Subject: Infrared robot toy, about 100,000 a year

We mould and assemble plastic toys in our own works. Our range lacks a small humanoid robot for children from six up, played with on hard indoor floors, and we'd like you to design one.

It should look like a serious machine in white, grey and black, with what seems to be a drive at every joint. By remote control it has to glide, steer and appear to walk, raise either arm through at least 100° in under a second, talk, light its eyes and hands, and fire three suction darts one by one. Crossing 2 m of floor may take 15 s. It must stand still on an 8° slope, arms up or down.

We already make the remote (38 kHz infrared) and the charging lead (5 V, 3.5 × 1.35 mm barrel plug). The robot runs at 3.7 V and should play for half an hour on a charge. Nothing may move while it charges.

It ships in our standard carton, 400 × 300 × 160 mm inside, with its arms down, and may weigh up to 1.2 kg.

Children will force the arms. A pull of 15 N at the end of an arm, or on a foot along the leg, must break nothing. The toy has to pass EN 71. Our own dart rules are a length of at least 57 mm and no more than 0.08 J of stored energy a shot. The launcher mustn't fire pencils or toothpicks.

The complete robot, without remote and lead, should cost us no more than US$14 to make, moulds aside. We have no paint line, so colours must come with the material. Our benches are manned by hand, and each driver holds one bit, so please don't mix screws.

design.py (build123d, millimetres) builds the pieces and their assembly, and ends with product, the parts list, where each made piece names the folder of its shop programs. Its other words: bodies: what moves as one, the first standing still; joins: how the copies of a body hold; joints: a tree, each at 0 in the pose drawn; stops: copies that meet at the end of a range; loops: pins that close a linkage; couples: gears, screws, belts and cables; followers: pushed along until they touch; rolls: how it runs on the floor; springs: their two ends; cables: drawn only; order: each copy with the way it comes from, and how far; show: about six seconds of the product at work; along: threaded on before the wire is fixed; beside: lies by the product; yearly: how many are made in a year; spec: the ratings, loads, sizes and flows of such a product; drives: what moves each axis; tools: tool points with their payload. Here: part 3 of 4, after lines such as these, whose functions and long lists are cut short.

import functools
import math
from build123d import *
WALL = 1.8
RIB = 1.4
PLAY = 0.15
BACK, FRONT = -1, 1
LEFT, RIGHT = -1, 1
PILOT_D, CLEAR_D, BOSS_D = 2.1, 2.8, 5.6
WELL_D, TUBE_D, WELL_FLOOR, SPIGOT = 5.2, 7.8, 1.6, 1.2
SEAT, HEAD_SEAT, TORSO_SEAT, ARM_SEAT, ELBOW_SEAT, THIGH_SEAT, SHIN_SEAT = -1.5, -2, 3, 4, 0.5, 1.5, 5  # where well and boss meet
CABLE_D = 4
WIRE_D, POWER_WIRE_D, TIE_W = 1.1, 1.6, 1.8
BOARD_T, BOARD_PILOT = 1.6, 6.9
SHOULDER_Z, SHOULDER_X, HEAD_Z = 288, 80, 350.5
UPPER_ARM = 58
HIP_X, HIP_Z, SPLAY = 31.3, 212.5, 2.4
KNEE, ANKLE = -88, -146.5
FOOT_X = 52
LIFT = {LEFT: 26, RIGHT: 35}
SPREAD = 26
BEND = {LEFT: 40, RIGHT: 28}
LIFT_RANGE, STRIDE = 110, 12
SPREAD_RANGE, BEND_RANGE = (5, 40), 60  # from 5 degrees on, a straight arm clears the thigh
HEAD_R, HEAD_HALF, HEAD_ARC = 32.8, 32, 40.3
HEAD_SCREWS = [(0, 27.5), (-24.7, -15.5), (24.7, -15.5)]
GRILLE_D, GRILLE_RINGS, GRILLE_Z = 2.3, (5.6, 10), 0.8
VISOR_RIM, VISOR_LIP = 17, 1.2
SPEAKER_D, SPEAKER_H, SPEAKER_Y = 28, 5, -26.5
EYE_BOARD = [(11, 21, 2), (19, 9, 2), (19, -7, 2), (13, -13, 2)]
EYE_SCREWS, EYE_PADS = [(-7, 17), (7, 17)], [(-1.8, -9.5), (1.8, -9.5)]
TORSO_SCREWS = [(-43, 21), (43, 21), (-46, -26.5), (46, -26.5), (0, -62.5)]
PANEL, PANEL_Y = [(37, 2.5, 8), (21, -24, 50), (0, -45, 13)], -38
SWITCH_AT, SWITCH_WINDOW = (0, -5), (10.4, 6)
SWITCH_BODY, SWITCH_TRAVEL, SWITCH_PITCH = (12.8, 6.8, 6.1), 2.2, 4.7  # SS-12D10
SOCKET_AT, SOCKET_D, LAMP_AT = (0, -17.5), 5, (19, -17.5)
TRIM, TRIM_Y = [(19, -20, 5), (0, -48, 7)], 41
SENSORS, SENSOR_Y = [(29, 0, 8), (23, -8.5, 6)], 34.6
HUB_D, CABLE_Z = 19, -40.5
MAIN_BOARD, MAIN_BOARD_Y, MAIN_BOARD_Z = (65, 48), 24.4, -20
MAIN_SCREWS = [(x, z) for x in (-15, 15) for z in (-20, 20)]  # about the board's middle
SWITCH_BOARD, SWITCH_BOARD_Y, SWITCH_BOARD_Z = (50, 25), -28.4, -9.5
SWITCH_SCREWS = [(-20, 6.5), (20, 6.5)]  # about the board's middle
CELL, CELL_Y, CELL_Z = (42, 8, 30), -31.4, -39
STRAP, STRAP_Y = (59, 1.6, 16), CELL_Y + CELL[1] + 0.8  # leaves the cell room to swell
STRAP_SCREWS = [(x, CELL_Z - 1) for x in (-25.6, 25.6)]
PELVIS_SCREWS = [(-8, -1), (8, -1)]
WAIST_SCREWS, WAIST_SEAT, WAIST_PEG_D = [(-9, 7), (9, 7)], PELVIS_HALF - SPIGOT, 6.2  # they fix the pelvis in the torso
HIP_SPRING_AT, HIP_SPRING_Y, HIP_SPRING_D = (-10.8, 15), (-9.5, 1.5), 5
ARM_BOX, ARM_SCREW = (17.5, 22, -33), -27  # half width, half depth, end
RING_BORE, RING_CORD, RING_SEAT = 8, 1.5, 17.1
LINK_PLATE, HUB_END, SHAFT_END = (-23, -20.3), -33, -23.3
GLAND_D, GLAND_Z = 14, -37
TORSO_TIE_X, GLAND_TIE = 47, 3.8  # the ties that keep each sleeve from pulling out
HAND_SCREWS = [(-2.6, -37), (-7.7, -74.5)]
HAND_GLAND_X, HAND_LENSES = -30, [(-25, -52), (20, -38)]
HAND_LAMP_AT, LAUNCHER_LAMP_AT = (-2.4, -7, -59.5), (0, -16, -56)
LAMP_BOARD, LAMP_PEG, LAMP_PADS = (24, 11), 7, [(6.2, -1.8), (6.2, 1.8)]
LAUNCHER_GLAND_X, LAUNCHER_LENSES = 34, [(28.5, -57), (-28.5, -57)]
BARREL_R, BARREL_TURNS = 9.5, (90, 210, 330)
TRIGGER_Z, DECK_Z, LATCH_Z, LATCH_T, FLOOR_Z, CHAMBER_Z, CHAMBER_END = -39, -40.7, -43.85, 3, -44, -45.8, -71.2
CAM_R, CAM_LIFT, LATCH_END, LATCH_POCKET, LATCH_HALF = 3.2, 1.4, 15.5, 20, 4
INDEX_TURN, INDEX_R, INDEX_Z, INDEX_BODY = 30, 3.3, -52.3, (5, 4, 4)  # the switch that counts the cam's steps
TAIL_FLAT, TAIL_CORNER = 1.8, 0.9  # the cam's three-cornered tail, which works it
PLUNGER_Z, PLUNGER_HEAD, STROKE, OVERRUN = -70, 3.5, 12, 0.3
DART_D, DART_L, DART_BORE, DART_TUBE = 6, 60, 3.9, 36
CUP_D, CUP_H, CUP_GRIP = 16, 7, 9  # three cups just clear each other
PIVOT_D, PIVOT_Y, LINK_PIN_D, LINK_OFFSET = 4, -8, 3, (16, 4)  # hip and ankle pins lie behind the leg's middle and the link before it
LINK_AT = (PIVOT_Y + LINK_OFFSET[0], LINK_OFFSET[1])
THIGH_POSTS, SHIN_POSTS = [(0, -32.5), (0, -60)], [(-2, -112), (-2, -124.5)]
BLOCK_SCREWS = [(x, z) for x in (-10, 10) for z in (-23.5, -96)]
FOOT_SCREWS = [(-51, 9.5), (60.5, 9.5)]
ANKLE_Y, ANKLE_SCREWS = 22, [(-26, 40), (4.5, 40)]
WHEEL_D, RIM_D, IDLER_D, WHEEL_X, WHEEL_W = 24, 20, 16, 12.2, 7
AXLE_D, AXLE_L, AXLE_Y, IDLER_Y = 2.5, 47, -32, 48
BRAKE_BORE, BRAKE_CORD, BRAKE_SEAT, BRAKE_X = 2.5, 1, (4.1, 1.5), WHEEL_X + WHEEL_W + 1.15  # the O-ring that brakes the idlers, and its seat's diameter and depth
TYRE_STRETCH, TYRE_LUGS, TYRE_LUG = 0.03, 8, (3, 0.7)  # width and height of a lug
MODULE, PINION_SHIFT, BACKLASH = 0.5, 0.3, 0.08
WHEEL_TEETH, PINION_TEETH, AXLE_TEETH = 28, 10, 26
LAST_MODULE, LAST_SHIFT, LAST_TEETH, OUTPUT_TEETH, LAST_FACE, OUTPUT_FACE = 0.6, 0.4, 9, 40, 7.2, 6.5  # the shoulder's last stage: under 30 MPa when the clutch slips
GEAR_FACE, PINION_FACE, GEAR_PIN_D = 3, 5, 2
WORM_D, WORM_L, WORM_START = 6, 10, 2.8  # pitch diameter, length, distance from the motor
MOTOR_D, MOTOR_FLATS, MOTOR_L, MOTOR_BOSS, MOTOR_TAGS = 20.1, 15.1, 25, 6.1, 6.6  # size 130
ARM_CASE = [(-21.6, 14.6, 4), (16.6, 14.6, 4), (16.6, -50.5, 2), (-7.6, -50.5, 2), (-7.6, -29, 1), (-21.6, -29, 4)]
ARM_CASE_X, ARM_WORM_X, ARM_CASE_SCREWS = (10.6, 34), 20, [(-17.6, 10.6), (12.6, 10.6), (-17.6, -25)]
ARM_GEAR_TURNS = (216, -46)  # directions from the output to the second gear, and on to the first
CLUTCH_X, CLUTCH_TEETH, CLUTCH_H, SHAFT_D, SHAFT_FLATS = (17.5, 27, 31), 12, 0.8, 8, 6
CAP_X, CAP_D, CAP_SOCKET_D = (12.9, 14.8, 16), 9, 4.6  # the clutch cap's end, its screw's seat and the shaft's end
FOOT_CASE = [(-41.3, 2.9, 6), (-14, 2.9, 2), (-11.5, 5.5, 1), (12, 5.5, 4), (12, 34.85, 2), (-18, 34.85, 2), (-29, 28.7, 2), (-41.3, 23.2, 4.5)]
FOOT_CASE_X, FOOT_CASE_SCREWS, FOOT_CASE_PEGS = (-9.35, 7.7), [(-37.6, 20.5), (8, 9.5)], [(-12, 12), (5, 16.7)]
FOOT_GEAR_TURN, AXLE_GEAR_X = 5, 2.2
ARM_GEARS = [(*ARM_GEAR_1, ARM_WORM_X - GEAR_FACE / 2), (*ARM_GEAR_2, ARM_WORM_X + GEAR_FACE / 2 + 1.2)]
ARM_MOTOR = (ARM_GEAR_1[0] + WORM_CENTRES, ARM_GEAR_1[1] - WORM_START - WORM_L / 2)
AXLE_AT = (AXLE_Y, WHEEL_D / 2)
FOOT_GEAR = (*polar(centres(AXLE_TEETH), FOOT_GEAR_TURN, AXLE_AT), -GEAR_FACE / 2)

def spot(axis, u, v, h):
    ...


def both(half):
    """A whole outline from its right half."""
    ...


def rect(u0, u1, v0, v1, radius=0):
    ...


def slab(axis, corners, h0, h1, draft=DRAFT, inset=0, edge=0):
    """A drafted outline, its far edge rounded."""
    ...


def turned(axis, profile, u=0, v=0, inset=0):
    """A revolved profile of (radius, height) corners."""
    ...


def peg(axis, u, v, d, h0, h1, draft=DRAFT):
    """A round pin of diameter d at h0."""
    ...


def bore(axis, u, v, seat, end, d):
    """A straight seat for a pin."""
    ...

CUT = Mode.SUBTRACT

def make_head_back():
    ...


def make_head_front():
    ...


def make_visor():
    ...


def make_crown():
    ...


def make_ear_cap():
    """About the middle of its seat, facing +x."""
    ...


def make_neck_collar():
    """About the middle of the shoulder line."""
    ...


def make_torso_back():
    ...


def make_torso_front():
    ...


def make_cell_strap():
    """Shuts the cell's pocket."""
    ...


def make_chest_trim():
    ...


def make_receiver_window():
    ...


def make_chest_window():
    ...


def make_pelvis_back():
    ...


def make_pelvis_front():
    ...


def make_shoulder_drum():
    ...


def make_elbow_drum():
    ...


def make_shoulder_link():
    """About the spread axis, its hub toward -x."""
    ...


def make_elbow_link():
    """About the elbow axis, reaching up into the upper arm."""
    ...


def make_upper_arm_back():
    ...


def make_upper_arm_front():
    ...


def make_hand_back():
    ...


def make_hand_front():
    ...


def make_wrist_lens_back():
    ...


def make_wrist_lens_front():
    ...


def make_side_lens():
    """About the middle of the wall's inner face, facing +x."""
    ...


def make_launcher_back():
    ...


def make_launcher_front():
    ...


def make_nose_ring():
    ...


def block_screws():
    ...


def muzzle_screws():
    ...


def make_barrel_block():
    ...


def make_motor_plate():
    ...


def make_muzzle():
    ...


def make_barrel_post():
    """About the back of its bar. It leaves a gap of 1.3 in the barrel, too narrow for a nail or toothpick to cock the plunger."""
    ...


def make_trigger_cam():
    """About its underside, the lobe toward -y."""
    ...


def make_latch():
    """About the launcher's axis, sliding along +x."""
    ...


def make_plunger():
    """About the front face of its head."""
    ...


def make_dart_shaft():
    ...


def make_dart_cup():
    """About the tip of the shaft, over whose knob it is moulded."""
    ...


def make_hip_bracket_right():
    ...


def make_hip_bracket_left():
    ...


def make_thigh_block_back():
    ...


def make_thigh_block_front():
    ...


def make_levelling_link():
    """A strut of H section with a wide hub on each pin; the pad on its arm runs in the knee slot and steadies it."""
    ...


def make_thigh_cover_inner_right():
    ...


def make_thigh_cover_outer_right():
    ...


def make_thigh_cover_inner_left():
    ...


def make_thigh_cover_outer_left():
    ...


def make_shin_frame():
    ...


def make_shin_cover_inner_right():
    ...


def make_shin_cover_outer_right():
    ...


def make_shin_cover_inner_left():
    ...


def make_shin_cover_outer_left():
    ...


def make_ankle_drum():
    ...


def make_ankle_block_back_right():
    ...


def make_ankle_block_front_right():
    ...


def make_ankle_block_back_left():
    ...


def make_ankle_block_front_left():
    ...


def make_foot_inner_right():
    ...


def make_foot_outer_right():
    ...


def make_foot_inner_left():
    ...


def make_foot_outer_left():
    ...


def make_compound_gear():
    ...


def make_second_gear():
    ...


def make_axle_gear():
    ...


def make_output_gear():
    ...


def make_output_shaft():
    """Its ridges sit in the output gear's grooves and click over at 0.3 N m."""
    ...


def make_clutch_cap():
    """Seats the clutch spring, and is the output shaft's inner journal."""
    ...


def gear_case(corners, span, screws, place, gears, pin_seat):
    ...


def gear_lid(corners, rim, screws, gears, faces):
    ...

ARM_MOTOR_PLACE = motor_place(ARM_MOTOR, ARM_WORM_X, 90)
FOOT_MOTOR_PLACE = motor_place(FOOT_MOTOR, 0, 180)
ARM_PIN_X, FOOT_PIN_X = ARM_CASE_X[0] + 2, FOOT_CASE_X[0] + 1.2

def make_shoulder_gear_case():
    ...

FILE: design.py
def make_shoulder_gear_lid():
    rim, (y, z) = ARM_CASE_X[1], ARM_MOTOR
    with BuildPart() as lid:
        add(gear_lid(ARM_CASE, rim, ARM_CASE_SCREWS, ARM_GEARS, (PINION_FACE, LAST_FACE)))
        add(peg("x", 0, 0, 12.1, rim + 1, rim + 7))
        add([slab("x", rect(y - 5, y + 5, z - drop - RIB, z - drop), rim + 0.5, ARM_WORM_X + MOTOR_FLATS / 2 + 0.03) for drop in (5, 16)])
        add(peg("x", 0, 0, SHAFT_D + 0.3, rim - 1, rim + 8, 0.5), mode=CUT)
    return lid.part


def make_foot_gear_case():
    floor = FOOT_CASE_X[0]
    with BuildPart() as case:
        add(gear_case(FOOT_CASE, FOOT_CASE_X, FOOT_CASE_SCREWS, FOOT_MOTOR_PLACE, [FOOT_GEAR], FOOT_PIN_X))
        add([peg("x", *AXLE_AT, 5.4, floor + 1, floor + 5), *(peg("x", *at, 3.2, floor + 0.5, floor - 3.3) for at in FOOT_CASE_PEGS)])
        add(bore("x", *AXLE_AT, floor + 5, floor - 1, AXLE_D + PLAY), mode=CUT)
    return case.part


def make_foot_gear_lid():
    rim = FOOT_CASE_X[1]
    with BuildPart() as lid:
        add(gear_lid(FOOT_CASE, rim, FOOT_CASE_SCREWS, [FOOT_GEAR], [PINION_FACE]))
        add(slab("x", rect(-60, 30, -5, 7), rim - 2, rim + 3, 0) - slab("x", FOOT_CASE, rim - 2, rim + 3, 0), mode=CUT)  # flush with the case near the floor
        add(slab("x", rect(-60, 30, 33, 50), rim - 2, rim + 3, 0) - slab("x", FOOT_CASE, rim - 2, rim + 3, 0), mode=CUT)  # and under the ankle block
        add([peg("x", *at, 3.2, rim + 1, rim + WALL + 3.2) for at in FOOT_CASE_PEGS])
        add(bore("x", *AXLE_AT, rim, rim + 3, AXLE_D + PLAY), mode=CUT)
    return lid.part


def wheel(d, hub):
    """About the inner edge of its tread."""
    r = d / 2
    with BuildPart() as body:
        add(turned("x", [(0, -hub), (2.6, -hub), (2.7, 2.7), (r - 1.5, 2.7), (r - 1.4, 0), (r - 0.05, 0, 0.4), (r, WHEEL_W / 2), (r - 0.05, WHEEL_W, 0.4), (r - 1.4, WHEEL_W), (r - 1.5, 4.3), (2.7, 4.3), (2.6, WHEEL_W), (0, WHEEL_W)]))
        add(bore("x", 0, 0, -hub, WHEEL_W + 1, AXLE_D - 0.04), mode=CUT)
    return body.part


def tyre_lugs(reach):
    """Lugs on alternate halves of the rim: they drive the tyre and keep it from creeping off."""
    (wide, high), middle, r = TYRE_LUG, WHEEL_W / 2, RIM_D / 2
    return [Rot(k * 360 / TYRE_LUGS, 0, 0) * slab("x", rect(r - 1, r + high, -wide / 2, wide / 2), middle, middle + (-1) ** k * reach, 0) for k in range(TYRE_LUGS)]


def make_wheel():
    with BuildPart() as body:
        add(wheel(RIM_D, 2.5))
        add(tyre_lugs(2.8))
    return body.part


def make_idler():
    return wheel(IDLER_D, 0.5)


def make_tyre():
    seat = RIM_D / 2 * (1 - TYRE_STRETCH)  # as moulded, before it is stretched on
    with BuildPart() as tyre:
        add(turned("x", [(seat, 0), (WHEEL_D / 2, 0, 1), (WHEEL_D / 2, WHEEL_W, 1), (seat, WHEEL_W)]))
        add(tyre_lugs(WHEEL_W), mode=CUT)
    return tyre.part


def make_axle():
    with BuildPart() as axle:
        Cylinder(AXLE_D / 2, AXLE_L, align=(Align.CENTER, Align.CENTER, Align.MIN))
        chamfer(axle.edges().filter_by(GeomType.CIRCLE), 0.25)
    return axle.part


def sleeve(outer, wire, length):
    with BuildPart() as spring:
        with BuildSketch():
            Circle(outer / 2)
            Circle(outer / 2 - wire, mode=CUT)
        extrude(amount=length)
    return spring.part


# Wire, outside diameter, active coils, free length, fitted length
CLUTCH_SPRING = (1, 9, 3.5, 14, CLUTCH_X[1] - CLUTCH_X[0])
HIP_SPRING = (0.6, HIP_SPRING_D, 7, 14, HIP_SPRING_Y[1] - HIP_SPRING_Y[0])
FIRING_SPRING = (0.5, 7, 8, 28, CHAMBER_Z - PLUNGER_Z - PLUNGER_HEAD)
LATCH_SPRING = (0.25, 2.8, 4, 6, LATCH_POCKET - LATCH_END)


def make_clutch_spring():
    return sleeve(CLUTCH_SPRING[1], CLUTCH_SPRING[0], CLUTCH_SPRING[4])


def make_hip_spring():
    return sleeve(HIP_SPRING[1], HIP_SPRING[0], HIP_SPRING[4])


def make_firing_spring():
    return sleeve(FIRING_SPRING[1], FIRING_SPRING[0], FIRING_SPRING[4])


def make_latch_spring():
    return sleeve(LATCH_SPRING[1], LATCH_SPRING[0], LATCH_SPRING[4])


# Circuit boards


def board(corners, screws, pegs=()):
    with BuildPart() as bare:
        add(slab("z", corners, 0, BOARD_T, 0))
        for spots, d in ((screws, CLEAR_D), (pegs, 2.1)):
            for at in spots:
                with Locations(at):
                    Cylinder(d / 2, 3 * BOARD_T, mode=CUT)
    return bare.part


def board_corners(size):
    return rect(-size[0] / 2, size[0] / 2, -size[1] / 2, size[1] / 2, 2)


def make_main_board():
    return board(board_corners(MAIN_BOARD), MAIN_SCREWS)


def make_switch_board():
    return board(board_corners(SWITCH_BOARD), SWITCH_SCREWS)


def make_eye_board():
    return board(both(EYE_BOARD), EYE_SCREWS)


def make_lamp_board():
    return board(board_corners(LAMP_BOARD), [(0, 0)], [(-LAMP_PEG, 0)])


# Bought parts


def make_screw():
    length = 8
    with BuildPart() as screw:
        add(turned("z", [(0, -length), (0.25, -length), (1.3, 2.1 - length), (1.3, 0), (2.45, 0), (2.45, 1.2), (1.65, 2.15), (0, 2.15)]))
        with BuildSketch(Plane.XY.offset(2.15)):
            Rectangle(2.6, 0.6)
            Rectangle(0.6, 2.6)
        extrude(amount=-1.2, mode=CUT)
    return screw.part


def dowel(d, length):
    with BuildPart() as pin:
        Cylinder(d / 2, length, align=(Align.CENTER, Align.CENTER, Align.MIN))
        chamfer(pin.edges().filter_by(GeomType.CIRCLE), d / 10)
    return pin.part


HIP_PIN_L, ANKLE_PIN_L, LINK_PIN_L, LOWER_PIN_L, ARM_PIN_L, FOOT_PIN_L = 30, 45, 30, 35, 22, 16


def make_hip_pin():
    return dowel(PIVOT_D, HIP_PIN_L)


def make_ankle_pin():
    return dowel(PIVOT_D, ANKLE_PIN_L)


def make_link_pin():
    return dowel(LINK_PIN_D, LINK_PIN_L)


def make_lower_link_pin():
    return dowel(LINK_PIN_D, LOWER_PIN_L)


def make_shoulder_gear_pin():
    return dowel(GEAR_PIN_D, ARM_PIN_L)


def make_foot_gear_pin():
    return dowel(GEAR_PIN_D, FOOT_PIN_L)


def make_cable_tie():
    """Drawn tight round a sleeve that runs along z."""
    with BuildPart() as tie:
        add([peg("z", 0, 0, CABLE_D + 1.8, -TIE_W / 2, TIE_W / 2, 0), slab("z", rect(-1.7, 1.7, 1, CABLE_D / 2 + 2.3, 0.4), -TIE_W / 2, TIE_W / 2, 0)])
        add(peg("z", 0, 0, CABLE_D, -TIE_W, TIE_W, 0), mode=CUT)
    return tie.part


def make_friction_ring():
    with BuildPart() as ring:
        Torus((RING_BORE + RING_CORD) / 2, RING_CORD / 2)
    return ring.part


def make_brake_ring():
    with BuildPart() as ring:
        Torus((BRAKE_BORE + BRAKE_CORD) / 2, BRAKE_CORD / 2)
    return ring.part


def motor_can(d, flats, h0, h1):
    return peg("z", 0, 0, d, h0, h1, 0) & slab("z", rect(-d, d, -flats / 2, flats / 2), h0, h1, 0)


def make_motor():
    with BuildPart() as motor:
        add(motor_can(MOTOR_D, MOTOR_FLATS, 0, 5 - MOTOR_L))
        fillet(motor.faces().sort_by(Axis.Z)[-1].edges(), 0.9)
        add(motor_can(MOTOR_D - 1, MOTOR_FLATS - 1, 5 - MOTOR_L, -MOTOR_L))
        add(peg("z", 0, 0, MOTOR_BOSS, 1.6, -MOTOR_L - 1.5, 0))
        with Locations((-MOTOR_TAGS, 0, -MOTOR_L - 1.5), (MOTOR_TAGS, 0, -MOTOR_L - 1.5)):
            Box(0.4, 2, 3)  # terminals
        add(peg("z", 0, 0, 2.04, 2, -2.6, 0), mode=CUT)
    return motor.part

def make_motor_shaft():
    with BuildPart() as shaft:
        add(turned("z", [(0, -2.5), (1, -2.5), (1, 8.8), (0.8, 9), (0, 9)]))
    return shaft.part


def make_worm():
    """One start, right-handed; at its middle a groove lies toward +x."""
    lead, r, flank = math.pi * MODULE, WORM_D / 2, math.tan(math.radians(20))
    half = lambda radius: lead / 4 + BACKLASH / 8 + (radius - r) * flank
    root, out = r - 1.25 * MODULE, r + 1.1 * MODULE
    section = Face(Wire.make_polygon([(root, 0, -half(root)), (out, 0, -half(out)), (out, 0, half(out)), (root, 0, half(root))]))
    groove = Solid.sweep(section, Wire([Edge.make_helix(lead, lead, r)]), is_frenet=True)
    with BuildPart() as worm:
        add(peg("z", 0, 0, WORM_D + 2 * MODULE, 0, WORM_L, 0))
        for k in range(-4, 4):
            add(Pos(0, 0, WORM_L / 2 + k * lead) * groove, mode=CUT)
        add(peg("z", 0, 0, 1.95, -1, WORM_L + 1, 0), mode=CUT)
    return worm.part


def make_trigger_motor():
    with BuildPart() as motor:
        add(slab("z", rect(-6, 6, -5, 5), 0, -9, 0))
        add([motor_can(12, 10, -9, -24), peg("z", 0, 0, 4, 0, 0.8, 0), peg("z", 0, 0, 5, -24, -25, 0)])
        with Locations((-4, 0, -24.8), (4, 0, -24.8)):
            Box(0.4, 1.8, 1.6)  # terminals
        add(peg("z", 0, 0, 3.06, 1, -4.6, 0), mode=CUT)
    return motor.part


def make_trigger_shaft():
    with BuildPart() as shaft:
        add(peg("z", 0, 0, 3, -4.5, 10, 0))
        add(slab("z", rect(-2, 2, 1, 2), 1, 11, 0), mode=CUT)
    return shaft.part


def make_speaker():
    r = SPEAKER_D / 2
    with BuildPart() as speaker:
        add(turned("z", [(0, -1.2), (4.8, -1.8), (r - 2.8, -0.6), (r - 2, -0.6), (r - 2, 0), (r, 0), (r, -1.1), (r - 2.3, -1.1), (r - 2.6, -3.1), (6.75, -3.1), (6.75, -SPEAKER_H, 0.5), (0, -SPEAKER_H)]))
    return speaker.part


def make_cell():
    with BuildPart() as cell:
        Box(*CELL)
        fillet(cell.edges(), 1.5)
    return cell.part


def make_cell_pad():
    with BuildPart() as pad:
        Box(24, 1, 24)
    return pad.part


def make_switch():
    with BuildPart() as body:
        Box(*SWITCH_BODY, align=(Align.CENTER, Align.CENTER, Align.MIN))
        add(slab("z", rect(-2 - SWITCH_TRAVEL / 2, 2 + SWITCH_TRAVEL / 2, -2.05, 2.05), 4, 7, 0), mode=CUT)
    return body.part


def make_switch_lever():
    with BuildPart() as lever:
        add(slab("z", rect(-2, 2, -2, 2), 4.05, 9.5, 0, edge=0.4))
    return lever.part


def make_index_switch():
    """About the cam's axis, its plunger toward -x."""
    long, wide, high = INDEX_BODY
    with BuildPart() as body:
        add(slab("x", rect(-wide / 2, wide / 2, -high / 2, high / 2), INDEX_R, INDEX_R + long, 0))
        with Locations((INDEX_R + long + 0.6, -1.2, -1), (INDEX_R + long + 0.6, 1.2, -1)):
            Box(1.2, 0.8, 0.3)  # terminals
        add(slab("x", rect(-1.55, 1.55, -1.05, 1.05), INDEX_R - 1, INDEX_R + 3.2, 0), mode=CUT)
    return body.part


def make_index_plunger():
    with BuildPart() as plunger:
        add(slab("x", rect(-1.5, 1.5, -1, 1), INDEX_R + 2, TAIL_FLAT, 0, edge=0.2))
    return plunger.part


def make_charge_socket():
    with BuildPart() as socket:  # for a 3.5 x 1.35 barrel plug
        add([slab("z", rect(-3.5, 3.5, -3, 3), 0, 6, 0), peg("z", 0, 0, SOCKET_D, 6, 8, 0)])
        add(turned("z", [(0.65, 1), (1.9, 1), (1.9, 9), (0, 9), (0, 7), (0.65, 7)]), mode=CUT)
    return socket.part


def make_charge_lamp():
    with BuildPart() as lamp:
        add(turned("z", [(0, 0), (1.9, 0), (1.9, 1), (1.5, 1), (1.5, 5.2, 1.3), (0, 5.2)]))
        add(peg("z", 0, 0, 4, 0, -4, 0))  # spacer
    return lamp.part


# Places. Of a pair of copies, -1 is the left one and -2 the right one.

SIDES = (LEFT, RIGHT)
NAME, NUMBER = {LEFT: "left", RIGHT: "right"}, {LEFT: 1, RIGHT: 2}
TORSO_AT, HEAD_AT, PELVIS_AT = Pos(0, 0, SHOULDER_Z), Pos(0, 0, HEAD_Z), Pos(0, 0, HIP_Z)
TURN = {LEFT: Rot(0, 0, 180), RIGHT: Rot(0, 0, 0)}
GEARBOX = {s: TORSO_AT * TURN[s] for s in SIDES}
SHOULDER = {s: Pos(s * SHOULDER_X, 0, SHOULDER_Z) * Rot(LIFT[s], 0, 0) for s in SIDES}
OUTPUT = {s: GEARBOX[s] * Rot(s * LIFT[s], 0, 0) for s in SIDES}
UPPER = {s: SHOULDER[s] * Rot(0, -s * SPREAD, 0) for s in SIDES}
ELBOW = {s: UPPER[s] * Pos(0, 0, -UPPER_ARM) for s in SIDES}
FOREARM = {s: ELBOW[s] * Rot(0, s * BEND[s], 0) for s in SIDES}
HAND_AT, LAUNCHER_AT = FOREARM[LEFT], FOREARM[RIGHT]
BARRELS = [LAUNCHER_AT * Rot(0, 0, turn) for turn in BARREL_TURNS]
LEG = {s: Pos(s * HIP_X, 0, HIP_Z) * Rot(0, -s * SPLAY, 0) for s in SIDES}
ANKLE_AT = {s: LEG[s] * Pos(0, 0, ANKLE) for s in SIDES}
FOOT_AT = {s: Pos(s * FOOT_X, 0, 0) for s in SIDES}


def on(axis, u, v, h, way=1):
    """Stands a piece's z along an axis."""
    return Plane(spot(axis, u, v, h), spot(axis, 1, 0, 0), spot(axis, 0, 0, way)).location


def point(frame, *at):
    return [round(v, 3) for v in (frame * Pos(*at)).position]


def toward(frame, *way):
    return [round(v, 5) for v in (frame * Pos(*way)).position - frame.position]


def meshed(angle, count, other, direction):
    """The angle of a gear of `other` teeth that lies in that direction from a gear standing at `angle`."""
    return direction + 180 - (180 - (direction - angle) * count) / other


def gear_at(frame, gear, angle):
    y, z, x = gear
    return frame * Pos(x, y, z) * Rot(angle, 0, 0)


def worm_at(motor, wheel_angle):
    return motor * Pos(0, 0, WORM_START) * Rot(0, 0, -WHEEL_TEETH * wheel_angle)


GEAR_2_ANGLE = {s: meshed(s * LIFT[s], OUTPUT_TEETH, LAST_TEETH, ARM_GEAR_TURNS[0]) for s in SIDES}
GEAR_1_ANGLE = {s: meshed(GEAR_2_ANGLE[s], WHEEL_TEETH, PINION_TEETH, ARM_GEAR_TURNS[1]) for s in SIDES}
FOOT_GEAR_ANGLE = meshed(0, AXLE_TEETH, PINION_TEETH, FOOT_GEAR_TURN)
MOTORS = [GEARBOX[s] * ARM_MOTOR_PLACE for s in SIDES] + [FOOT_AT[s] * FOOT_MOTOR_PLACE for s in SIDES]
WORM_ANGLES = [GEAR_1_ANGLE[s] for s in SIDES] + [FOOT_GEAR_ANGLE - 90] * 2
TRIGGER_AT = LAUNCHER_AT * Pos(0, 0, TRIGGER_Z) * Rot(180, 0, 0)
MAIN_BOARD_AT = TORSO_AT * Plane((0, MAIN_BOARD_Y, MAIN_BOARD_Z), (-1, 0, 0), (0, 1, 0)).location
SWITCH_BOARD_AT = TORSO_AT * on("y", 0, SWITCH_BOARD_Z, SWITCH_BOARD_Y, -1)
EYE_BOARD_AT = HEAD_AT * Plane((0, VISOR_RIM - BOARD_T, 0), (-1, 0, 0), (0, 1, 0)).location
LAMP_BOARD_AT = {s: FOREARM[s] * Plane(at, (s, 0, 0), (0, 1, 0)).location for s, at in ((LEFT, HAND_LAMP_AT), (RIGHT, LAUNCHER_LAMP_AT))}
PANEL_PARTS_Y = SWITCH_BOARD_Y - BOARD_T
GLAND_X = {LEFT: HAND_GLAND_X, RIGHT: LAUNCHER_GLAND_X}
TIES = [TORSO_AT * on("x", 0, CABLE_Z, s * TORSO_TIE_X) for s in SIDES] + [FOREARM[s] * on("x", 0, GLAND_Z, GLAND_X[s] - s * GLAND_TIE) for s in SIDES]
WHEELS = [(s, way) for s in SIDES for way in SIDES]
INDEX_AT = LAUNCHER_AT * Rot(0, 0, INDEX_TURN) * Pos(0, 0, INDEX_Z)
DART_TILT = math.degrees(math.atan((CUP_D - DART_D) / 2 / (DART_L + CUP_H - 1.2)))
DARTS = [Pos(x, y, DART_D / 2) * Rot(0, way * (90 - DART_TILT), 0) for x, y, way in ((-88, 102, 1), (88, 102, -1), (88, 119, -1))]


def wells(frame, axis, spots, seat):
    """Screws driven from the back or the inner flank."""
    return [frame * on(axis, *at, seat - WELL_FLOOR, -1) for at in spots]


def flank_wells(frame, s, spots, seat):
    return [frame * on("x", *at, s * (seat - WELL_FLOOR), -s) for at in spots]


SCREWS = {
    "head": wells(HEAD_AT, "y", HEAD_SCREWS, HEAD_SEAT),
    "torso": wells(TORSO_AT, "y", TORSO_SCREWS, TORSO_SEAT),
    "pelvis": wells(PELVIS_AT, "y", PELVIS_SCREWS, SEAT),
    "waist": wells(PELVIS_AT, "y", WAIST_SCREWS, WAIST_SEAT),
    "strap": [TORSO_AT * on("y", *at, STRAP_Y + STRAP[1]) for at in STRAP_SCREWS],
    "muzzle": [LAUNCHER_AT * on("z", *at, PLUNGER_Z + WELL_FLOOR) for at in muzzle_screws()],
    "left forearm": wells(HAND_AT, "y", [(0, 0)], ELBOW_SEAT) + wells(HAND_AT, "y", HAND_SCREWS, SEAT),
    "right forearm": wells(LAUNCHER_AT, "y", [(0, 0)], ELBOW_SEAT),
    "firing unit": [LAUNCHER_AT * on("z", *at, TRIGGER_Z) for at in block_screws()],
    "eye board": [HEAD_AT * on("y", *at, VISOR_RIM - BOARD_T, -1) for at in EYE_SCREWS],
    "main board": [TORSO_AT * on("y", x, MAIN_BOARD_Z + z, MAIN_BOARD_Y, -1) for x, z in MAIN_SCREWS],
    "switch board": [TORSO_AT * on("y", x, SWITCH_BOARD_Z + z, SWITCH_BOARD_Y) for x, z in SWITCH_SCREWS],
}
for s in SIDES:
    SCREWS |= {
        f"{NAME[s]} gearbox": [GEARBOX[s] * on("x", *at, ARM_CASE_X[1] + WALL) for at in ARM_CASE_SCREWS],
        f"{NAME[s]} clutch": [OUTPUT[s] * on("x", 0, 0, CAP_X[1], -1)],
        f"{NAME[s]} hub": [OUTPUT[s] * on("x", 0, 0, SHOULDER_X + SHAFT_END + WELL_FLOOR)],
        f"{NAME[s]} upper arm": wells(UPPER[s], "y", [(0, 0), (0, ARM_SCREW)], ARM_SEAT),
        f"{NAME[s]} lamp board": [LAMP_BOARD_AT[s] * Pos(0, 0, BOARD_T)],
        f"{NAME[s]} block": wells(LEG[s], "y", BLOCK_SCREWS, SEAT),
        f"{NAME[s]} covers": flank_wells(LEG[s], s, THIGH_POSTS, THIGH_SEAT) + flank_wells(LEG[s], s, SHIN_POSTS, SHIN_SEAT),
        f"{NAME[s]} ankle": wells(FOOT_AT[s], "y", [(s * x, z) for x, z in ANKLE_SCREWS], SEAT),
        f"{NAME[s]} foot": flank_wells(FOOT_AT[s], s, FOOT_SCREWS, SEAT),
        f"{NAME[s]} foot gearbox": [FOOT_AT[s] * on("x", *at, FOOT_CASE_X[1] + WALL) for at in FOOT_CASE_SCREWS],
    }


def screws(*keys):
    owners = [key for key, places in SCREWS.items() for _ in places]
    return [f"Screw-{k + 1}" for k, owner in enumerate(owners) if owner in keys]


def lens_at(frame, x, z):
    way = RIGHT if x > 0 else LEFT
    return frame * Pos(x - way * (WALL + 0.1), 0, z) * TURN[way]


if __name__ == "__main__":
    ear_cap, side_lens, friction_ring, screw = make_ear_cap(), make_side_lens(), make_friction_ring(), make_screw()
    arm_case, arm_lid, foot_case, foot_lid = make_shoulder_gear_case(), make_shoulder_gear_lid(), make_foot_gear_case(), make_foot_gear_lid()
    motor, motor_shaft, worm, compound_gear, arm_pin, foot_pin = make_motor(), make_motor_shaft(), make_worm(), make_compound_gear(), make_shoulder_gear_pin(), make_foot_gear_pin()
    second_gear, output_gear, output_shaft, clutch_spring, clutch_cap = make_second_gear(), make_output_gear(), make_output_shaft(), make_clutch_spring(), make_clutch_cap()
    shoulder_link, shoulder_drum, elbow_link, elbow_drum = make_shoulder_link(), make_shoulder_drum(), make_elbow_link(), make_elbow_drum()
    upper_arm_back, upper_arm_front, lamp_board = make_upper_arm_back(), make_upper_arm_front(), make_lamp_board()
    latch, latch_spring, plunger, firing_spring, dart_shaft, dart_cup = make_latch(), make_latch_spring(), make_plunger(), make_firing_spring(), make_dart_shaft(), make_dart_cup()
    block_back, block_front, shin_frame, ankle_drum, levelling_link = make_thigh_block_back(), make_thigh_block_front(), make_shin_frame(), make_ankle_drum(), make_levelling_link()
    hip_pin, ankle_pin, link_pin, lower_link_pin, hip_spring = make_hip_pin(), make_ankle_pin(), make_link_pin(), make_lower_link_pin(), make_hip_spring()
    axle, axle_gear, drive_wheel, tyre, idler = make_axle(), make_axle_gear(), make_wheel(), make_tyre(), make_idler()
    barrel_post, cable_tie, brake_ring, ring_y = make_barrel_post(), make_cable_tie(), make_brake_ring(), RING_SEAT - 0.55
    assembly = Compound(children=[
        TORSO_AT * make_torso_front(),  # Torso front-1
        TORSO_AT * make_torso_back(),  # Torso back-1
        TORSO_AT * Pos(0, TRIM_Y, 0) * make_chest_trim(),  # Chest trim-1
        TORSO_AT * Pos(SENSORS[0][0], SENSOR_Y, SENSORS[0][1]) * make_receiver_window(),  # Receiver window-1
        TORSO_AT * Pos(SENSORS[1][0], SENSOR_Y, SENSORS[1][1]) * make_chest_window(),  # Chest window-1
        TORSO_AT * make_neck_collar(),  # Neck collar-1
        MAIN_BOARD_AT * make_main_board(),  # Main board-1
        SWITCH_BOARD_AT * make_switch_board(),  # Switch board-1
        TORSO_AT * on("y", *SWITCH_AT, PANEL_PARTS_Y, -1) * make_switch(),  # Switch-1
        TORSO_AT * on("y", SWITCH_AT[0] - SWITCH_TRAVEL / 2, SWITCH_AT[1], PANEL_PARTS_Y, -1) * make_switch_lever(),  # Switch lever-1
        TORSO_AT * on("y", *SOCKET_AT, PANEL_PARTS_Y, -1) * make_charge_socket(),  # Charge socket-1
        TORSO_AT * on("y", *LAMP_AT, PANEL_PARTS_Y - 4, -1) * make_charge_lamp(),  # Charge lamp-1
        TORSO_AT * Pos(0, CELL_Y + CELL[1] / 2, CELL_Z) * make_cell(),  # Cell-1
        TORSO_AT * Pos(0, CELL_Y - 0.5, CELL_Z) * make_cell_pad(),  # Cell pad-1
        TORSO_AT * make_cell_strap(),  # Cell strap-1
        HEAD_AT * make_head_front(),  # Head front-1
        HEAD_AT * make_head_back(),  # Head back-1
        HEAD_AT * make_visor(),  # Visor-1
        HEAD_AT * make_crown(),  # Crown-1
        *[HEAD_AT * Pos(s * (HEAD_HALF + 0.1), 0, 0) * Rot(0, 90 - 90 * s, 0) * ear_cap for s in SIDES],  # Ear cap
        EYE_BOARD_AT * make_eye_board(),  # Eye board-1
        HEAD_AT * on("y", 0, GRILLE_Z, SPEAKER_Y, -1) * make_speaker(),  # Speaker-1
        PELVIS_AT * make_pelvis_front(),  # Pelvis front-1
        PELVIS_AT * make_pelvis_back(),  # Pelvis back-1
        *[GEARBOX[s] * arm_case for s in SIDES],  # Shoulder gear case
        *[GEARBOX[s] * arm_lid for s in SIDES],  # Shoulder gear lid
        *[FOOT_AT[s] * foot_case for s in SIDES],  # Foot gear case
        *[FOOT_AT[s] * foot_lid for s in SIDES],  # Foot gear lid
        *[place * motor for place in MOTORS],  # Motor
        *[place * motor_shaft for place in MOTORS],  # Motor shaft
        *[worm_at(place, angle) * worm for place, angle in zip(MOTORS, WORM_ANGLES)],  # Worm
        *[gear_at(GEARBOX[s], ARM_GEARS[0], GEAR_1_ANGLE[s]) * compound_gear for s in SIDES],  # Compound gear
        *[gear_at(FOOT_AT[s], FOOT_GEAR, FOOT_GEAR_ANGLE) * compound_gear for s in SIDES],  # Compound gear
        *[gear_at(GEARBOX[s], ARM_GEARS[1], GEAR_2_ANGLE[s]) * second_gear for s in SIDES],  # Second gear
        *[GEARBOX[s] * on("x", y, z, ARM_PIN_X) * arm_pin for y, z, _ in ARM_GEARS for s in SIDES],  # Shoulder gear pin
        *[FOOT_AT[s] * on("x", *FOOT_GEAR[:2], FOOT_PIN_X) * foot_pin for s in SIDES],  # Foot gear pin
        *[OUTPUT[s] * Pos(CLUTCH_X[1], 0, 0) * output_gear for s in SIDES],  # Output gear
        *[OUTPUT[s] * output_shaft for s in SIDES],  # Output shaft
        *[OUTPUT[s] * on("x", 0, 0, CLUTCH_X[0]) * clutch_spring for s in SIDES],  # Clutch spring
        *[OUTPUT[s] * clutch_cap for s in SIDES],  # Clutch cap
        *[SHOULDER[s] * TURN[s] * shoulder_link for s in SIDES],  # Shoulder link
        *[UPPER[s] * shoulder_drum for s in SIDES],  # Shoulder drum
        *[UPPER[s] * upper_arm_front for s in SIDES],  # Upper arm front
        *[UPPER[s] * upper_arm_back for s in SIDES],  # Upper arm back
        *[ELBOW[s] * TURN[s] * elbow_link for s in SIDES],  # Elbow link
        *[FOREARM[s] * elbow_drum for s in SIDES],  # Elbow drum
        *[frame[s] * on("y", 0, 0, side * ring_y) * friction_ring for frame in (UPPER, FOREARM) for side in (BACK, FRONT) for s in SIDES],  # Friction ring
        HAND_AT * make_hand_front(),  # Hand front-1
        HAND_AT * make_hand_back(),  # Hand back-1
        HAND_AT * make_wrist_lens_front(),  # Wrist lens front-1
        HAND_AT * make_wrist_lens_back(),  # Wrist lens back-1
        *[lens_at(frame, *at) * side_lens for frame, spots in ((HAND_AT, HAND_LENSES), (LAUNCHER_AT, LAUNCHER_LENSES)) for at in spots],  # Side lens
        *[LAMP_BOARD_AT[s] * lamp_board for s in SIDES],  # Lamp board
        LAUNCHER_AT * make_launcher_front(),  # Launcher front-1
        LAUNCHER_AT * make_launcher_back(),  # Launcher back-1
        LAUNCHER_AT * make_nose_ring(),  # Nose ring-1
        LAUNCHER_AT * make_muzzle(),  # Muzzle-1
        LAUNCHER_AT * make_barrel_block(),  # Barrel block-1
        LAUNCHER_AT * make_motor_plate(),  # Motor plate-1
        TRIGGER_AT * make_trigger_motor(),  # Trigger motor-1
        TRIGGER_AT * Rot(0, 0, 180) * make_trigger_shaft(),  # Trigger shaft-1
        LAUNCHER_AT * Pos(0, 0, LATCH_Z) * make_trigger_cam(),  # Trigger cam-1
        INDEX_AT * make_index_switch(),  # Index switch-1
        INDEX_AT * make_index_plunger(),  # Index plunger-1
        *[barrel * Pos(0, 0, LATCH_Z) * latch for barrel in BARRELS],  # Latch
        *[barrel * on("x", 0, LATCH_Z + LATCH_T / 2, LATCH_END) * latch_spring for barrel in BARRELS],  # Latch spring
        *[barrel * Pos(BARREL_R, 0, PLUNGER_Z) * Rot(0, 0, 90) * plunger for barrel in BARRELS],  # Plunger
        *[barrel * Pos(BARREL_R, 0, CHAMBER_END) * barrel_post for barrel in BARRELS],  # Barrel post
        *[barrel * Pos(BARREL_R, 0, PLUNGER_Z + PLUNGER_HEAD) * firing_spring for barrel in BARRELS],  # Firing spring
        *[place * dart_shaft for place in DARTS],  # Dart shaft
        *[place * Pos(0, 0, DART_L) * dart_cup for place in DARTS],  # Dart cup
        LEG[LEFT] * make_hip_bracket_left(),  # Hip bracket left-1
        LEG[RIGHT] * make_hip_bracket_right(),  # Hip bracket right-1
        *[LEG[s] * on("x", PIVOT_Y, 0, -HIP_PIN_L / 2) * hip_pin for s in SIDES],  # Hip pin
        *[LEG[s] * on("y", s * HIP_SPRING_AT[0], HIP_SPRING_AT[1], HIP_SPRING_Y[0]) * hip_spring for s in SIDES],  # Hip spring
        *[LEG[s] * block_front for s in SIDES],  # Thigh block front
        *[LEG[s] * block_back for s in SIDES],  # Thigh block back
        *[LEG[s] * levelling_link for s in SIDES],  # Levelling link
        *[LEG[s] * on("x", *LINK_AT, -LINK_PIN_L / 2) * link_pin for s in SIDES],  # Link pin
        *[ANKLE_AT[s] * on("x", *LINK_AT, -LOWER_PIN_L / 2) * lower_link_pin for s in SIDES],  # Lower link pin
        LEG[LEFT] * make_thigh_cover_inner_left(),  # Thigh cover inner left-1
        LEG[LEFT] * make_thigh_cover_outer_left(),  # Thigh cover outer left-1
        LEG[RIGHT] * make_thigh_cover_inner_right(),  # Thigh cover inner right-1
        LEG[RIGHT] * make_thigh_cover_outer_right(),  # Thigh cover outer right-1
        *[LEG[s] * shin_frame for s in SIDES],  # Shin frame
        LEG[LEFT] * make_shin_cover_inner_left(),  # Shin cover inner left-1
        LEG[LEFT] * make_shin_cover_outer_left(),  # Shin cover outer left-1
        LEG[RIGHT] * make_shin_cover_inner_right(),  # Shin cover inner right-1
        LEG[RIGHT] * make_shin_cover_outer_right(),  # Shin cover outer right-1
        *[ANKLE_AT[s] * on("x", PIVOT_Y, 0, -ANKLE_PIN_L / 2) * ankle_pin for s in SIDES],  # Ankle pin
        *[ANKLE_AT[s] * Rot(0, 0, 90) * ankle_drum for s in SIDES],  # Ankle drum
        ANKLE_AT[LEFT] * make_ankle_block_front_left(),  # Ankle block front left-1
        ANKLE_AT[LEFT] * make_ankle_block_back_left(),  # Ankle block back left-1
        ANKLE_AT[RIGHT] * make_ankle_block_front_right(),  # Ankle block front right-1
        ANKLE_AT[RIGHT] * make_ankle_block_back_right(),  # Ankle block back right-1
        FOOT_AT[LEFT] * make_foot_inner_left(),  # Foot inner left-1
        FOOT_AT[LEFT] * make_foot_outer_left(),  # Foot outer left-1
        FOOT_AT[RIGHT] * make_foot_inner_right(),  # Foot inner right-1
        FOOT_AT[RIGHT] * make_foot_outer_right(),  # Foot outer right-1
        *[FOOT_AT[s] * on("x", *at, -AXLE_L / 2) * axle for at in (AXLE_AT, (IDLER_Y, IDLER_D / 2)) for s in SIDES],  # Axle
        *[FOOT_AT[s] * Pos(AXLE_GEAR_X, *AXLE_AT) * axle_gear for s in SIDES],  # Axle gear
        *[FOOT_AT[s] * Pos(way * WHEEL_X, *AXLE_AT) * TURN[way] * drive_wheel for s, way in WHEELS],  # Wheel
        *[FOOT_AT[s] * Pos(way * WHEEL_X, *AXLE_AT) * TURN[way] * tyre for s, way in WHEELS],  # Tyre
        *[FOOT_AT[s] * Pos(way * WHEEL_X, IDLER_Y, IDLER_D / 2) * TURN[way] * idler for s, way in WHEELS],  # Idler
        *[FOOT_AT[s] * on("x", IDLER_Y, IDLER_D / 2, -s * BRAKE_X) * brake_ring for s in SIDES],  # Brake ring
        *[place * cable_tie for place in TIES],  # Cable tie
        *[place * screw for places in SCREWS.values() for place in places],  # Screw
    ])


WHITE, GREY, BLACK, NATURAL = "#f1f0f6 plastic", "#a9a9b2 plastic", "#151517 plastic", "#f4f2ea plastic"
ACETAL = "acetal (POM)"


def made(material, finish, *names):
    return {name: {"folder": name.lower().replace(" ", "_"), "material": material, "finish": finish} for name in names}


def handed(*names):
    return [f"{name} {side}" for name in names for side in NAME.values()]


def pair(s, *names):
    """The copies of those pieces on one side; a name that ends in a space is a handed piece."""
    return [f"{name}{NAME[s]}-1" if name.endswith(" ") else f"{name}-{NUMBER[s]}" for name in names]


def nth(s, name, k):
    """The copy on one side in the k-th pair of a piece."""
    return f"{name}-{2 * k + NUMBER[s]}"


def wheel_copies(s, *names):
    return [f"{name}-{2 * NUMBER[s] - k}" for name in names for k in (1, 0)]


def trio(name):
    return [f"{name}-{k}" for k in (1, 2, 3)]


MOTOR = "small brushed DC motor 130 with suppression varistor, 3.7 V, 13000 rpm"
TRIGGER = "N20 gear motor with short tags, 3 V, 30 rpm, 0.3 A stalled, 3 mm D shaft"
SWITCH = "slide switch SS-12D10, SPDT, 3 A"
INDEX = "sub-miniature detector switch, normally open, 5 x 4 x 4, closes after 0.4 of 1.2 mm, 5 V 10 mA"
PIECES = {
    **made("ABS", WHITE, "Torso front", "Torso back", "Head front", "Head back", "Upper arm front", "Upper arm back", "Hand front", "Hand back", "Launcher front", "Launcher back", "Nose ring",
           *handed("Thigh cover inner", "Thigh cover outer", "Shin cover inner", "Shin cover outer", "Foot inner", "Foot outer")),
    **made("ABS", GREY, "Neck collar", "Shoulder link", "Elbow link", "Shin frame", *handed("Hip bracket", "Ankle block front", "Ankle block back")),
    **made("ABS", BLACK, "Chest trim", "Crown", "Ear cap", "Pelvis front", "Pelvis back", "Shoulder drum", "Elbow drum", "Ankle drum", "Thigh block front", "Thigh block back", "Muzzle", "Barrel block", "Motor plate"),
    **made("ABS", NATURAL, "Shoulder gear case", "Cell strap"),
    **made(ACETAL, NATURAL, "Shoulder gear lid", "Foot gear case", "Foot gear lid"),  # their bores are the plain bearings
    **made("PC", "#23202b plastic", "Visor", "Receiver window", "Chest window", "Wrist lens front", "Wrist lens back", "Side lens"),
    **made(ACETAL, NATURAL, "Compound gear", "Second gear", "Output gear", "Clutch cap", "Axle gear", "Trigger cam", "Latch", "Plunger", "Barrel post", "Wheel", "Idler"),
    **made(ACETAL, WHITE, "Levelling link"),
    **made("PA6", NATURAL, "Output shaft"),
    **made("TPE", "dark grey rubber", "Tyre"),
    **made("TPE", "#e8401c plastic", "Dart cup"),
    **made("PP", "#f5b81c plastic", "Dart shaft"),
    **made("cold-heading steel C10C", "steel", "Axle"),
    **made("spring steel", "steel", "Clutch spring", "Hip spring", "Firing spring", "Latch spring"),
    **made("FR4", "green", "Main board", "Switch board", "Eye board", "Lamp board"),
    "Motor": {"bought": MOTOR, "material": "steel", "finish": "zinc steel", "grams": 16.6},
    "Motor shaft": {"bought": MOTOR, "material": "steel", "finish": "steel", "grams": 0.27},
    "Worm": {"bought": "toy worm gear, module 0.5, one start, 7 x 10, for a 2 mm shaft", "material": "PA6", "finish": NATURAL, "grams": 0.3},
    "Trigger motor": {"bought": TRIGGER, "material": "steel", "finish": "zinc steel", "grams": 8.5},
    "Trigger shaft": {"bought": TRIGGER, "material": "steel", "finish": "steel", "grams": 0.7},
    "Speaker": {"bought": "mylar cone loudspeaker, 28 round, 5 deep, 8 ohm, 0.5 W", "material": "zinc steel", "finish": "black", "grams": 5.5},
    "Cell": {"bought": "lithium polymer pouch cell 803040, 3.7 V, 800 mAh, 10 C, two leads, with a 6 A protection board that has its own thermistor", "material": "foil pouch, lithium polymer", "finish": "silver foil", "grams": 19},
    "Cell pad": {"bought": "double-sided foam tape 24 x 24 x 1", "material": "foam", "finish": "black", "grams": 0.1},
    "Switch": {"bought": SWITCH, "material": "steel", "finish": "blackened steel", "grams": 0.9},
    "Switch lever": {"bought": SWITCH, "material": "pom", "finish": BLACK, "grams": 0.1},
    "Index switch": {"bought": INDEX, "material": "PBT", "finish": BLACK, "grams": 0.1},
    "Index plunger": {"bought": INDEX, "material": "pom", "finish": NATURAL, "grams": 0.02},
    "Charge socket": {"bought": "DC barrel socket 3.5 x 1.35, upright, for boards, 12 V 1 A", "material": "PBT", "finish": BLACK, "grams": 0.6},
    "Charge lamp": {"bought": "red LED 3 mm, 2 V 20 mA, on a 4 mm spacer", "material": "epoxy", "finish": "#d8203c plastic", "grams": 0.15},
    "Cable tie": {"bought": "nylon cable tie 1.8 x 60, trimmed", "material": "PA6", "finish": NATURAL, "grams": 0.05},
    "Friction ring": {"bought": f"ORING {RING_BORE}x{RING_CORD}"},
    "Brake ring": {"bought": f"ORING {BRAKE_BORE}x{BRAKE_CORD}"},
    "Hip pin": {"bought": f"ISO2338 {PIVOT_D}x{HIP_PIN_L}"},
    "Ankle pin": {"bought": f"ISO2338 {PIVOT_D}x{ANKLE_PIN_L}"},
    "Link pin": {"bought": f"ISO2338 {LINK_PIN_D}x{LINK_PIN_L}"},
    "Lower link pin": {"bought": f"ISO2338 {LINK_PIN_D}x{LOWER_PIN_L}"},
    "Shoulder gear pin": {"bought": f"ISO2338 {GEAR_PIN_D}x{ARM_PIN_L}"},
    "Foot gear pin": {"bought": f"ISO2338 {GEAR_PIN_D}x{FOOT_PIN_L}"},
    "Screw": {"bought": "TAPPING 2.6x8", "finish": "blackened steel"},
}

X, Y, Z, WORLD = (1, 0, 0), (0, 1, 0), (0, 0, 1), Pos()
BODIES, JOINTS, COUPLES, STOPS, SPRINGS, LOOPS, FOLLOWERS, DRIVES, JOINS = {"torso": []}, [], [], [], [], [], [], [], []


def joint(name, parent, copies, frame, at, axis, kind="hinge", body=None, **more):
    BODIES[body or name] = copies
    JOINTS.append({"name": name, "type": kind, "on": parent, "moves": body or name, "at": point(frame, *at), "axis": toward(frame, *axis), **more})


def couple(follows, drive, ratio, *between):
    COUPLES.append({"follows": follows, "drive": drive, "ratio": ratio, "between": list(between)})


def stops(name, ends, *between):
    STOPS.extend({"joint": name, "at": end, "between": list(between)} for end in ends)


def spring(copy, frame, first, start, second, end, **more):
    SPRINGS.append({"copy": copy, "from": [first, point(frame, *start)], "to": [second, point(frame, *end)], **more})


FOREARM_SHELLS = {LEFT: ("Hand front-1", "Hand back-1"), RIGHT: ("Launcher front-1", "Launcher back-1")}
FIRING_UNIT = ["Barrel block-1", "Motor plate-1", "Trigger motor-1", "Index switch-1", *trio("Latch spring"), *trio("Firing spring"), *trio("Barrel post"), *screws("firing unit", "muzzle")]
FOREARM_PARTS = {LEFT: ["Wrist lens front-1", "Wrist lens back-1", "Side lens-1", "Side lens-2"], RIGHT: ["Nose ring-1", "Muzzle-1", "Side lens-3", "Side lens-4", *FIRING_UNIT]}

for s in SIDES:
    n, box, leg, foot = NAME[s], GEARBOX[s], LEG[s], FOOT_AT[s]
    lift, spread, bend = [-LIFT[s], LIFT_RANGE - LIFT[s]], [end - SPREAD for end in SPREAD_RANGE], [-BEND[s], BEND_RANGE - BEND[s]]
    joint(f"{n} lift", "torso", pair(s, "Shoulder link", "Output shaft", "Output gear", "Clutch spring", "Clutch cap") + screws(f"{n} clutch", f"{n} hub"),
          SHOULDER[s], (0, 0, 0), X, body=f"{n} shoulder", range=lift)
    joint(f"{n} spread", f"{n} shoulder", pair(s, "Upper arm front", "Upper arm back", "Shoulder drum", "Elbow link") + [nth(s, "Friction ring", k) for k in (0, 1)] + screws(f"{n} upper arm"),
          UPPER[s], (0, 0, 0), (0, -s, 0), body=f"{n} upper arm", range=spread, after={f"{n} elbow": bend[0]}, holds_by=pair(s, "Friction ring", "Shoulder link"))
    joint(f"{n} elbow", f"{n} upper arm", [*FOREARM_SHELLS[s], *FOREARM_PARTS[s], *pair(s, "Elbow drum", "Lamp board"), nth(s, "Cable tie", 1), *(nth(s, "Friction ring", k) for k in (2, 3)), *screws(f"{n} forearm", f"{n} lamp board")],
          ELBOW[s], (0, 0, 0), (0, s, 0), body=f"{n} forearm", range=bend, holds_by=[nth(s, "Friction ring", 2), *pair(s, "Elbow link")])
    stops(f"{n} lift", lift, *pair(s, "Shoulder link"), "Torso front-1")
    stops(f"{n} spread", spread, *pair(s, "Upper arm front", "Shoulder link"))
    stops(f"{n} elbow", bend, FOREARM_SHELLS[s][0], *pair(s, "Elbow link"))
    for k, ((y, z, x), gear) in enumerate(zip(ARM_GEARS, ("Compound gear", "Second gear")), 1):
        joint(f"{n} arm gear {k}", "torso", pair(s, gear), box, (x + 4, y, z), X)
    joint(f"{n} arm motor", "torso", pair(s, "Motor shaft", "Worm"), box * ARM_MOTOR_PLACE, (0, 0, 0), Z)
    couple(f"{n} arm gear 2", f"{n} lift", -s * OUTPUT_TEETH / LAST_TEETH, *pair(s, "Second gear", "Output gear"))
    couple(f"{n} arm gear 1", f"{n} arm gear 2", -WHEEL_TEETH / PINION_TEETH, *pair(s, "Compound gear", "Second gear"))
    couple(f"{n} arm motor", f"{n} arm gear 1", -WHEEL_TEETH, *pair(s, "Worm", "Compound gear"))
    spring(*pair(s, "Clutch spring"), OUTPUT[s], f"{n} shoulder", (CLUTCH_X[0], 0, 0), f"{n} shoulder", (CLUTCH_X[1], 0, 0))

    # The hip has no motor: a foot that runs ahead swings its leg. The hip spring grows with the body's weight on the leaning leg, so that takes 0.7 N
    # at the tyres all through the stride, and the braked idlers 0.5 N more, less than it takes to slew the robot: a short pulse steps, and a run on past the hip's stop turns.
    joint(f"{n} hip", "torso", pair(s, "Hip bracket ", "Thigh block front", "Thigh block back", "Thigh cover inner ", "Thigh cover outer ", "Shin frame", "Shin cover inner ", "Shin cover outer ") + screws(f"{n} block", f"{n} covers"),
          leg, (0, PIVOT_Y, 0), X, body=f"{n} leg", range=[-STRIDE, STRIDE])
    joint(f"{n} link", "torso", pair(s, "Levelling link"), leg, (0, *LINK_AT), X, range=[-STRIDE, STRIDE])
    joint(f"{n} ankle", f"{n} leg", pair(s, "Ankle block front ", "Ankle block back ", "Ankle drum", "Ankle pin", "Lower link pin", "Foot inner ", "Foot outer ", "Foot gear case", "Foot gear lid", "Foot gear pin", "Brake ring")
          + [nth(s, "Motor", 1), *screws(f"{n} ankle", f"{n} foot", f"{n} foot gearbox")], ANKLE_AT[s], (0, PIVOT_Y, 0), X, body=f"{n} foot")
    LOOPS.append({"between": [f"{n} link", f"{n} foot"], "at": point(ANKLE_AT[s], 0, *LINK_AT), "axis": toward(leg, *X)})
    stops(f"{n} hip", (-STRIDE, STRIDE), *pair(s, "Hip bracket ", "Link pin"))
    x, z = s * HIP_SPRING_AT[0], HIP_SPRING_AT[1]
    spring(*pair(s, "Hip spring"), leg, "torso", (x, HIP_SPRING_Y[0], z), f"{n} leg", (x, HIP_SPRING_Y[1], z), window=True)
    joint(f"{n} wheels", f"{n} foot", pair(s, "Axle", "Axle gear") + wheel_copies(s, "Wheel", "Tyre"), foot, (0, *AXLE_AT), X)
    joint(f"{n} idlers", f"{n} foot", [nth(s, "Axle", 1), *wheel_copies(s, "Idler")], foot, (0, IDLER_Y, IDLER_D / 2), X)
    joint(f"{n} foot gear", f"{n} foot", [nth(s, "Compound gear", 1)], foot, (2, *FOOT_GEAR[:2]), X)
    joint(f"{n} foot motor", f"{n} foot", [nth(s, "Motor shaft", 1), nth(s, "Worm", 1)], foot * FOOT_MOTOR_PLACE, (0, 0, 0), Z)
    couple(f"{n} foot gear", f"{n} wheels", -AXLE_TEETH / PINION_TEETH, nth(s, "Compound gear", 1), *pair(s, "Axle gear"))
    couple(f"{n} foot motor", f"{n} foot gear", -WHEEL_TEETH, nth(s, "Worm", 1), nth(s, "Compound gear", 1))
    # A 130 motor gives 1 mN m at 9500 rpm and 2.1 at the drivers' 1 A; worm and spurs pass on about 45 % of it. The lift's peak is its clutch's
    DRIVES += [{"joint": f"{n} lift", "by": pair(s, "Motor", "Motor shaft"), "rated": 0.155, "peak": 0.3, "speed": 160},
               {"joint": f"{n} wheels", "by": [nth(s, "Motor", 1), nth(s, "Motor shaft", 1)], "rated": 0.033, "peak": 0.07, "speed": 780}]
    # Wheels and axle gears bite on knurls; the gear pins are only lightly pressed, and stand captive between two blind bores
    JOINS += [[*pair(s, "Axle gear", "Axle"), "press"], [*pair(s, "Foot gear pin", "Foot gear case"), "press"]]
    JOINS += [[nth(s, "Worm", k), nth(s, "Motor shaft", k), "press"] for k in (0, 1)] + [[nth(s, "Shoulder gear pin", k), *pair(s, "Shoulder gear case"), "press"] for k in (0, 1)]
    JOINS += [[copy, nth(s, "Axle", k), "press"] for k, name in enumerate(("Wheel", "Idler")) for copy in wheel_copies(s, name)]
    JOINS += [[*copies, "press"] for copies in zip(wheel_copies(s, "Tyre"), wheel_copies(s, "Wheel"))]

joint("trigger", "right forearm", ["Trigger shaft-1", "Trigger cam-1"], LAUNCHER_AT, (0, 0, LATCH_Z), Z)
DRIVES.append({"joint": "trigger", "by": ["Trigger motor-1", "Trigger shaft-1"], "rated": 0.06, "peak": 0.2, "speed": 180})
for k, (barrel, turn) in enumerate(zip(BARRELS, BARREL_TURNS), 1):
    joint(f"latch {k}", "right forearm", [f"Latch-{k}"], barrel, (BARREL_R, 0, LATCH_Z + LATCH_T / 2), X, "slide", range=[0, CAM_LIFT])
    joint(f"plunger {k}", "right forearm", [f"Plunger-{k}"], barrel, (BARREL_R, 0, PLUNGER_Z), Z, "slide", range=[0, STROKE + OVERRUN], after={"trigger": (turn + 90) % 360})
    FOLLOWERS.append({"joint": f"latch {k}", "between": [f"Latch-{k}", "Trigger cam-1"], "toward": -1})
    stops(f"plunger {k}", [0], f"Plunger-{k}", "Muzzle-1")
    stops(f"plunger {k}", [STROKE + OVERRUN], f"Plunger-{k}", "Motor plate-1")
    spring(f"Latch spring-{k}", barrel, f"latch {k}", (LATCH_END, 0, LATCH_Z + LATCH_T / 2), "right forearm", (LATCH_POCKET, 0, LATCH_Z + LATCH_T / 2))
    spring(f"Firing spring-{k}", barrel, f"plunger {k}", (BARREL_R, 0, PLUNGER_Z + PLUNGER_HEAD), "right forearm", (BARREL_R, 0, CHAMBER_Z))
    JOINS.append([f"Dart cup-{k}", f"Dart shaft-{k}", "overmould"])
joint("index", "right forearm", ["Index plunger-1"], INDEX_AT, (INDEX_R, 0, 0), X, "slide", range=[0, TAIL_FLAT - TAIL_CORNER])
FOLLOWERS.append({"joint": "index", "between": ["Index plunger-1", "Trigger cam-1"], "toward": -1})
joint("switch", "torso", ["Switch lever-1"], TORSO_AT, (SWITCH_AT[0], PANEL_Y, SWITCH_AT[1]), X, "slide", range=[0, SWITCH_TRAVEL])
stops("switch", (0, SWITCH_TRAVEL), "Switch lever-1", "Switch-1")
# Mouldings are cemented, speaker and index switch bonded; the tape keeps the cell from rattling in its pocket
JOINS += [[f"{first}-1", f"{second}-1", "glue"] for first, second in (
    ("Chest trim", "Torso front"), ("Receiver window", "Torso front"), ("Chest window", "Torso front"), ("Crown", "Head front"), ("Visor", "Head front"), ("Speaker", "Head back"), ("Index switch", "Barrel block"), ("Cell pad", "Torso back"), ("Cell", "Cell pad"),
    ("Wrist lens front", "Hand front"), ("Wrist lens back", "Hand back"), ("Nose ring", "Launcher front"), ("Nose ring", "Launcher back"))]
JOINS += [[f"Side lens-{k}", FOREARM_SHELLS[s][1], "glue"] for s, ks in ((LEFT, (1, 2)), (RIGHT, (3, 4))) for k in ks]
JOINS += [[f"{part}-1", "Switch board-1", "solder"] for part in ("Switch", "Charge socket", "Charge lamp")] + [["Trigger cam-1", "Trigger shaft-1", "press"]]


def put(copies, frame=None, way=None, travel=50):
    copies = [copies] if isinstance(copies, str) else copies
    return {"put": copies, "from": toward(frame, *way), "travel": travel} if way else {"put": copies}


def group(name, *steps):
    return {"group": name, "steps": list(steps)}


def minus(way):
    return tuple(-v for v in way)


def motor_steps(s, k, place):
    return group(f"motor {k} {NAME[s]}", put([nth(s, "Motor", k), nth(s, "Motor shaft", k)]), put(nth(s, "Worm", k), place, Z, 15))
